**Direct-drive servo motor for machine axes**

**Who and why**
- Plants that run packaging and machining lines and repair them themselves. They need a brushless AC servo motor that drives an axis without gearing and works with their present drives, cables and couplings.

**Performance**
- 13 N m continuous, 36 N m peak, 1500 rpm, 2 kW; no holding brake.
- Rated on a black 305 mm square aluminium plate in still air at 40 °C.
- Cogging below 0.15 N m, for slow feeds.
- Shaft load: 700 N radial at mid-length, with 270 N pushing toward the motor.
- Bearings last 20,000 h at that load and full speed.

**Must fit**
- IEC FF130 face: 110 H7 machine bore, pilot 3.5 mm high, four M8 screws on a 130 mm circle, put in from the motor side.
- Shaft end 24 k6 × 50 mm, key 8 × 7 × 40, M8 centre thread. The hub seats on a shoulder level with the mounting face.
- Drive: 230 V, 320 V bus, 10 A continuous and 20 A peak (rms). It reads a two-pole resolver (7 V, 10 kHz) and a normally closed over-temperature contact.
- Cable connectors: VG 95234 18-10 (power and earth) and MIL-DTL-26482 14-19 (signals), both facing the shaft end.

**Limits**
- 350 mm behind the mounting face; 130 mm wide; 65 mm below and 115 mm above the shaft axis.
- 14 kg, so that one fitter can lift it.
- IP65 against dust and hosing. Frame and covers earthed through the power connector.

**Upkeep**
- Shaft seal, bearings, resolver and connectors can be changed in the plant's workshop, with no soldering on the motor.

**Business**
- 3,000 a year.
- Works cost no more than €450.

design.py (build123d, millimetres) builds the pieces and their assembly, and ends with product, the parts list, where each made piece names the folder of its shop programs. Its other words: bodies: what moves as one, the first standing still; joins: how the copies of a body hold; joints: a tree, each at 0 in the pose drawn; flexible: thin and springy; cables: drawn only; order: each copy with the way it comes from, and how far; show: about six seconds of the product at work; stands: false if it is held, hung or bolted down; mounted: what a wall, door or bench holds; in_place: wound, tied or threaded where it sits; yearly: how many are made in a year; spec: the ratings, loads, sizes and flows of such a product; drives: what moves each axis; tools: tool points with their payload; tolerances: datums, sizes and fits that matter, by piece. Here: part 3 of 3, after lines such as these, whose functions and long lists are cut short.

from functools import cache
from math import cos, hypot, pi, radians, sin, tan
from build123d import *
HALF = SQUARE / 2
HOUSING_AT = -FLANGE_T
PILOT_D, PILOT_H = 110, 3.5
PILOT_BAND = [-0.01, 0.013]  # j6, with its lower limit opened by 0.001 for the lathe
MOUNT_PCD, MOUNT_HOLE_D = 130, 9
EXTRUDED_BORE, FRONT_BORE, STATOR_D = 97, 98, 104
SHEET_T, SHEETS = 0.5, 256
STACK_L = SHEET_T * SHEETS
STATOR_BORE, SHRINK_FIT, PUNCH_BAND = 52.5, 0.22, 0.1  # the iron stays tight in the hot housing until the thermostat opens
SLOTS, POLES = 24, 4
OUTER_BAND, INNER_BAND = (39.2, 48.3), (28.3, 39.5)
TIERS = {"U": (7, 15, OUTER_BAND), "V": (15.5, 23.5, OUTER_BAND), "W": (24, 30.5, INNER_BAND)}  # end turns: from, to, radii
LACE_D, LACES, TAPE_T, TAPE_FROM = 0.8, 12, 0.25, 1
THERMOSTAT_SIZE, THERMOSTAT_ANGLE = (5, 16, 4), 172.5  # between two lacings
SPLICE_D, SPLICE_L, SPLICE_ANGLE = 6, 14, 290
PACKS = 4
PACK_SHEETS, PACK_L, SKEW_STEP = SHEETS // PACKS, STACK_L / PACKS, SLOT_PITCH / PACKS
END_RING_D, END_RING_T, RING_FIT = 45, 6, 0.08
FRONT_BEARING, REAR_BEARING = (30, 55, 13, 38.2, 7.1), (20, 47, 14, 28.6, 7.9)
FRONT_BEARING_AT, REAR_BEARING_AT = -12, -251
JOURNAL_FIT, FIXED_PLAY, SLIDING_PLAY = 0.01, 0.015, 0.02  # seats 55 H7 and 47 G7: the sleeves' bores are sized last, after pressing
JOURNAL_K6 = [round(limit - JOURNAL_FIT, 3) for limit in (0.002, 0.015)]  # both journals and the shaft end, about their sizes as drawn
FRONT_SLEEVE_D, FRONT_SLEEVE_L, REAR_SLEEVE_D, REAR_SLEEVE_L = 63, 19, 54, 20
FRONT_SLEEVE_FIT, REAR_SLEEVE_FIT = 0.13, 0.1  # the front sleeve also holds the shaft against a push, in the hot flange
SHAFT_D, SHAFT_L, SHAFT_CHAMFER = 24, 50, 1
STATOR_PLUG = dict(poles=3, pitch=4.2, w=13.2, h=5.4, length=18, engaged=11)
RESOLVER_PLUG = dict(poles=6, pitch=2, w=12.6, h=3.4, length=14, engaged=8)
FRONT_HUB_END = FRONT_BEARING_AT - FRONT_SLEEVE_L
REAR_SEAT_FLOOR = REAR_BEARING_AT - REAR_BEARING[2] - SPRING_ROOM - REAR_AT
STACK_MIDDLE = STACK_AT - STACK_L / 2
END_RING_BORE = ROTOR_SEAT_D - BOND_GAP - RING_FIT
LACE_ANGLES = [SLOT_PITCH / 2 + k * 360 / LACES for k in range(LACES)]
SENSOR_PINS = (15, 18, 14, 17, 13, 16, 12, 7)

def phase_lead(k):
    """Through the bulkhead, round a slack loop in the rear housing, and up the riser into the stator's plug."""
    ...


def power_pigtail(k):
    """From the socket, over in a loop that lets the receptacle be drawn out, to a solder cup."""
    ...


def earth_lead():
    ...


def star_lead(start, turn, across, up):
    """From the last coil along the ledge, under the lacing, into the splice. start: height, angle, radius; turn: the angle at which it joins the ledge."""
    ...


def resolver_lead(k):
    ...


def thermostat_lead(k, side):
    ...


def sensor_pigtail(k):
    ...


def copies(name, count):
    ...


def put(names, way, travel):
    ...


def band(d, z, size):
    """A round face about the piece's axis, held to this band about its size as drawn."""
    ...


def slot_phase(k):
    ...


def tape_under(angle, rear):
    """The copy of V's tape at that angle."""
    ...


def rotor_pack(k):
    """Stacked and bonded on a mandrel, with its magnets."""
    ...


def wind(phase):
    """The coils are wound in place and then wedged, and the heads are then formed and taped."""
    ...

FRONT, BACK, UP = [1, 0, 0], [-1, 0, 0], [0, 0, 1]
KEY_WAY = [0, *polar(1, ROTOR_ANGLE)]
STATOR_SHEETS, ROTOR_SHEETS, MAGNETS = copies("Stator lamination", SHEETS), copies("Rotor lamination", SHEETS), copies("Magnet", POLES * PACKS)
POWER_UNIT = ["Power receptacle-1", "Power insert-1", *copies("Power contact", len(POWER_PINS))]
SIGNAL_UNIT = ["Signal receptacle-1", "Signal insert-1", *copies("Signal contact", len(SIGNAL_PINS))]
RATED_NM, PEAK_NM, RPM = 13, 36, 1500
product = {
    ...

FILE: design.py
    "bodies": {
        "frame": ["Front flange-1"],
        "rotor": ["Shaft-1", *ROTOR_SHEETS, *MAGNETS, *copies("End ring", 2), "Output key-1", "Rotor key-1", "Resolver key-1", "Front bearing inner ring-1", "Rear bearing inner ring-1",
                  "Shaft retaining ring-1", "Resolver rotor-1", "Resolver washer-1", "Resolver nut-1"],
    },
    "joins": [
        ["Front sleeve-1", "Front flange-1", "press"], ["Rear sleeve-1", "Rear housing-1", "press"], ["Shaft seal-1", "Front flange-1", "press"],
        ["Dowel-1", "Front flange-1", "press"], ["Dowel-2", "Rear housing-1", "press"], ["Stator pin-1", "Ribbed housing-1", "press"], ["Rating plate-1", "Rear housing-1", "glue"],
        ["Stator plug-1", "Stator socket-1", "snap"], ["Resolver plug-1", "Sensor socket-1", "snap"], ["Thermostat plug-1", "Sensor socket-1", "snap"],
        # end rings and rear bearing are warmed to go on
        *[[name, "Shaft-1", "press"] for name in ("End ring-1", "End ring-2", "Output key-1", "Rotor key-1", "Resolver key-1", "Front bearing inner ring-1", "Rear bearing inner ring-1")],
        *[[sheet, "Ribbed housing-1", "press"] for sheet in STATOR_SHEETS],
        *[[sheet, "Shaft-1", "glue"] for sheet in ROTOR_SHEETS],
        *[[name, ROTOR_SHEETS[k // POLES * PACK_SHEETS + PACK_SHEETS // 2], "glue"] for k, name in enumerate(MAGNETS)],
        *[[f"Slot liner-{k + 1}", STATOR_SHEETS[SHEETS // 2], "glue"] for k in range(SLOTS)],
        *[[f"Slot liner-{k + 1}", other, "glue"] for k in range(SLOTS) for other in (f"Winding {slot_phase(k)}-1", f"Slot wedge-{k + 1}")],
        *[[name, f"Winding {phase}-1", "glue"] for phase in TIERS for name in copies(f"Head tape {phase}", 2 * POLES)],
        *[[name, tape_under(LACE_ANGLES[k // 2], k % 2), "tie"] for k, name in enumerate(copies("Lacing", 2 * LACES))],
        ["Thermostat-1", tape_under(THERMOSTAT_ANGLE, 1), "glue"], ["Star splice-1", tape_under(SPLICE_ANGLE, 1), "glue"],
    ],
    "joints": [{"name": "shaft", "type": "hinge", "on": "frame", "moves": "rotor", "at": [0, 0, HALF], "axis": FRONT}],
    # Direct drive, 1.9 N m per ampere. The four rows of magnets face north and south in turn, and the drive advances the current with load.
    # Warm, 7 A at 20 degrees of advance give 13 N m, and need 203 of the drive's 226 V at 1500 rpm; 20 A at 35 degrees give 36 N m, up to 1300 rpm.
    # It is rated on a black 305 mm square aluminium plate in air of 40 C: 13 N m at stall bring the winding to about 130 C, and 2 kW at 1500 rpm to 150 C.
    "drives": [{"joint": "shaft", "by": ["Winding U-1", "Magnet-1"], "rated": RATED_NM, "peak": PEAK_NM, "speed": RPM * 6, "brake": False}],
    "tools": [{"on": "Shaft-1", "at": [SHAFT_L / 2, 0, HALF], "payload_kg": 5}],
    # Supply, all from the servo drive in its cabinet, which also holds the fuses, the current limit and the stop circuit:
    #   power: 230 V three-phase from a 320 V bus, 7 A, 20 A peak; power contacts 1 to 3 (22 A), 1.5 mm2 pigtails, stator socket and plug (20 A), 1.5 mm2 leads to windings U, V, W;
    #     their ends meet in the star splice
    #   earth: power contact 4, 1.5 mm2 lead to the lug under its own screw; screws and steel spacers carry it on from the box to frame, lid and cover
    #   resolver reference: 7 V at 10 kHz, 50 mA; one pair in, and the sine and cosine pairs back to the drive's resolver input: six signal contacts, sensor socket, resolver plug
    #   thermostat loop: 24 V, 10 mA, to the drive's over-temperature input, which cuts the power stage: two signal contacts, sensor socket, thermostat plug
    "cables": [
        *[wire(k) for wire in (phase_lead, power_pigtail) for k in range(STATOR_PLUG["poles"])], earth_lead(),
        star_lead((TIERS["U"][1] - 0.5, 323, 47), 323, 1.8, -1), star_lead((TIERS["V"][1] - 0.5, 335, 42.5), 331, -0.4, -1.3), star_lead((TIERS["W"][1] - 2, 337, INNER_BAND[1] - 0.5), 332, -0.6, 0.6),
        *[resolver_lead(k) for k in range(RESOLVER_PLUG["poles"])], thermostat_lead(6, -0.8), thermostat_lead(7, 0.8),
        *[sensor_pigtail(k) for k in range(len(SENSOR_PINS))],
    ],
    "order": [
        {"group": "stator", "steps": [
            {"put": STATOR_SHEETS[:1]}, *[put(sheet, BACK, 5) for sheet in STATOR_SHEETS[1:]],
            put(copies("Slot liner", SLOTS), BACK, STACK_L + 10),
            *wind("U"), *wind("V"), *wind("W"), {"put": copies("Lacing", 2 * LACES), "in_place": "tied"},
            put(["Thermostat-1", "Star splice-1"], BACK, 15)]},
        *[rotor_pack(k) for k in range(PACKS)],
        {"group": "rotor", "steps": [
            {"put": ["Shaft-1"]}, put("End ring-1", BACK, 255), put("Rotor key-1", KEY_WAY, 25),
            *[put(f"@pack {k + 1}", BACK, 250) for k in range(PACKS)],
            put("End ring-2", BACK, 140), put(["Rear bearing inner ring-1", "Rear bearing outer ring-1"], BACK, 65), put("Resolver key-1", KEY_WAY, 25)]},
        # each sleeve is pressed in, and its bore is then finish-bored true to the spigot and washed, before anything else goes in
        {"group": "front end", "steps": [
            {"put": ["Front flange-1"]}, put("Front sleeve-1", BACK, 25), put("Dowel-1", BACK, 30),
            put(["Front bearing inner ring-1", "Front bearing outer ring-1"], BACK, 25), put("Bore retaining ring-1", BACK, 10), put("Front O-ring-1", BACK, 25),
            put("@rotor", BACK, 90), put("Shaft retaining ring-1", FRONT, 70)]},
        {"group": "rear end", "steps": [
            {"put": ["Rear housing-1"]}, put("Rear sleeve-1", FRONT, 55), put("Wave spring-1", FRONT, 55), put("Dowel-2", FRONT, 20), put("Rear O-ring-1", FRONT, 10),
            put(["Bulkhead grommet-1", "Oblong grommet-1"], FRONT, 20)]},
        # each receptacle is wired to its socket on the bench, and the socket goes in ahead of it through its hole
        {"group": "box", "steps": [
            {"put": ["Junction box-1"]}, put(copies("Box grommet", 2), UP, 40),
            put(["Power gasket-1", "Signal gasket-1"], FRONT, 10), put(POWER_UNIT, FRONT, 25), put(SIGNAL_UNIT, FRONT, 25),
            put([*copies("Power screw", 4), *copies("Signal screw", 4)], FRONT, 35),
            put(["Stator socket-1", "Sensor socket-1"], UP, 35), put(copies("Socket screw", 2), UP, 35),
            put("Earth lug-1", UP, 35), put("Earth washer-1", UP, 35), put("Earth screw-1", UP, 35)]},
        {"group": "lid seal", "steps": [{"put": ["Lid gasket-1"]}, put(copies("Lid spacer", 4), UP, 5)]},
        {"group": "cover seal", "steps": [{"put": ["Cover gasket-1"]}, put(copies("Cover spacer", 4), BACK, 5)]},
        {"put": ["Ribbed housing-1"]}, put("Stator pin-1", [0, 0, -1], 10),
        put("@stator", BACK, 200),
        put("@front end", FRONT, 305),
        # the stator's two plugs are passed through the bulkhead before the rear end closes
        put("@rear end", BACK, 95),
        # 3 N m on each tie bolt leaves room for the housing's growth in heat
        put(copies("Tie bolt seal", 4), BACK, 60), put(copies("Tie bolt", 4), BACK, 290),
        put("Resolver rotor-1", BACK, 40), put("Resolver washer-1", BACK, 15), put("Resolver nut-1", BACK, 12),
        # 0.5 N m on each clamp screw holds the resolver and leaves the clamps straight
        put("Resolver stator-1", BACK, 40), put(copies("Resolver clamp", 3), BACK, 40), put(copies("Clamp screw", 3), BACK, 45),
        put("Box gasket-1", UP, 10), put(copies("Box spacer", 4), UP, 10), put("@box", UP, 10), put(copies("Box washer", 4), UP, 40), put(copies("Box screw", 4), UP, 50),
        # from the open back the three plugs are passed up the risers, and plugged in from above
        {"put": ["Stator plug-1"], "path": [[0, -16, 0], [0, 0, 30]]},
        {"put": ["Resolver plug-1", "Thermostat plug-1"], "path": [[0, 13, 0], [0, 0, 30]]},
        put("@lid seal", UP, 10), put("Lid-1", UP, 15), put(copies("Lid screw", 4), UP, 15),
        put("@cover seal", BACK, 25), put("Rear cover-1", BACK, 25), put(copies("Cover screw", 4), BACK, 35),
        put("Shaft seal-1", FRONT, 60), put("Output key-1", KEY_WAY, 15), put("Rating plate-1", [0, 1, 0], 10),
    ],

    # The fits of steel in aluminium, which heat loosens, the bearing seats and journals, the pilot and the shaft end
    "tolerances": {
        "Ribbed housing": {"features": [band(STATOR_D, STACK_MIDDLE - HOUSING_AT, "JS7")]},
        "Stator lamination": {"features": [band(STATOR_D + SHRINK_FIT, SHEET_T / 2, [-PUNCH_BAND / 2, PUNCH_BAND / 2])]},
        "Front flange": {"features": [band(FRONT_SLEEVE_D, FRONT_HUB_END + FRONT_SLEEVE_L / 2, "JS7"), band(PILOT_D, PILOT_H / 2, PILOT_BAND)]},
        "Rear housing": {"features": [band(REAR_SLEEVE_D, REAR_SEAT_FLOOR + REAR_SLEEVE_L / 2, "JS7")]},
        "Front sleeve": {"features": [band(FRONT_SLEEVE_D + FRONT_SLEEVE_FIT, FRONT_SLEEVE_L / 2, "js7"), band(FRONT_BEARING[1] + FIXED_PLAY, FRONT_SLEEVE_L / 2, "JS7")]},
        "Rear sleeve": {"features": [band(REAR_SLEEVE_D + REAR_SLEEVE_FIT, REAR_SLEEVE_L / 2, "js7"), band(REAR_BEARING[1] + SLIDING_PLAY, REAR_SLEEVE_L / 2, "JS7")]},
        "Shaft": {"features": [band(SHAFT_D + JOURNAL_FIT, SHAFT_L / 2, JOURNAL_K6), band(FRONT_BEARING[0] + JOURNAL_FIT, FRONT_BEARING_AT - FRONT_BEARING[2] / 2, JOURNAL_K6),
                               band(REAR_BEARING[0] + JOURNAL_FIT, REAR_BEARING_AT - REAR_BEARING[2] / 2, JOURNAL_K6)]},
        "End ring": {"features": [band(END_RING_BORE, END_RING_T / 2, "JS7")]},
    },
    "show": [{"move": {"shaft": 90}, "seconds": 0.6}, {"move": {"shaft": 180}, "seconds": 0.6}, {"move": {"shaft": 270}, "seconds": 0.6},
             {"move": {"shaft": -180}, "seconds": 1.4}, {"move": {"shaft": 1080}, "seconds": 3, "steady": True}],
    "stands": False, "mounted": ["Front flange-1"],
    "spec": {
        "grams": 12500, "volts": 230, "watts": 2000, "ip": 65,
        "mates": [["Front flange-1", f"PCD {MOUNT_PCD}"]],
        "loads": [{"joint": "shaft", "newton_metres": PEAK_NM}, {"on": "Shaft-1", "newtons": 700, "way": [0, 0, -1], "at": [SHAFT_L / 2, 0, HALF]},
                  {"on": "Shaft-1", "newtons": 270, "way": BACK, "at": [SHAFT_L, 0, HALF]}],
    },
}
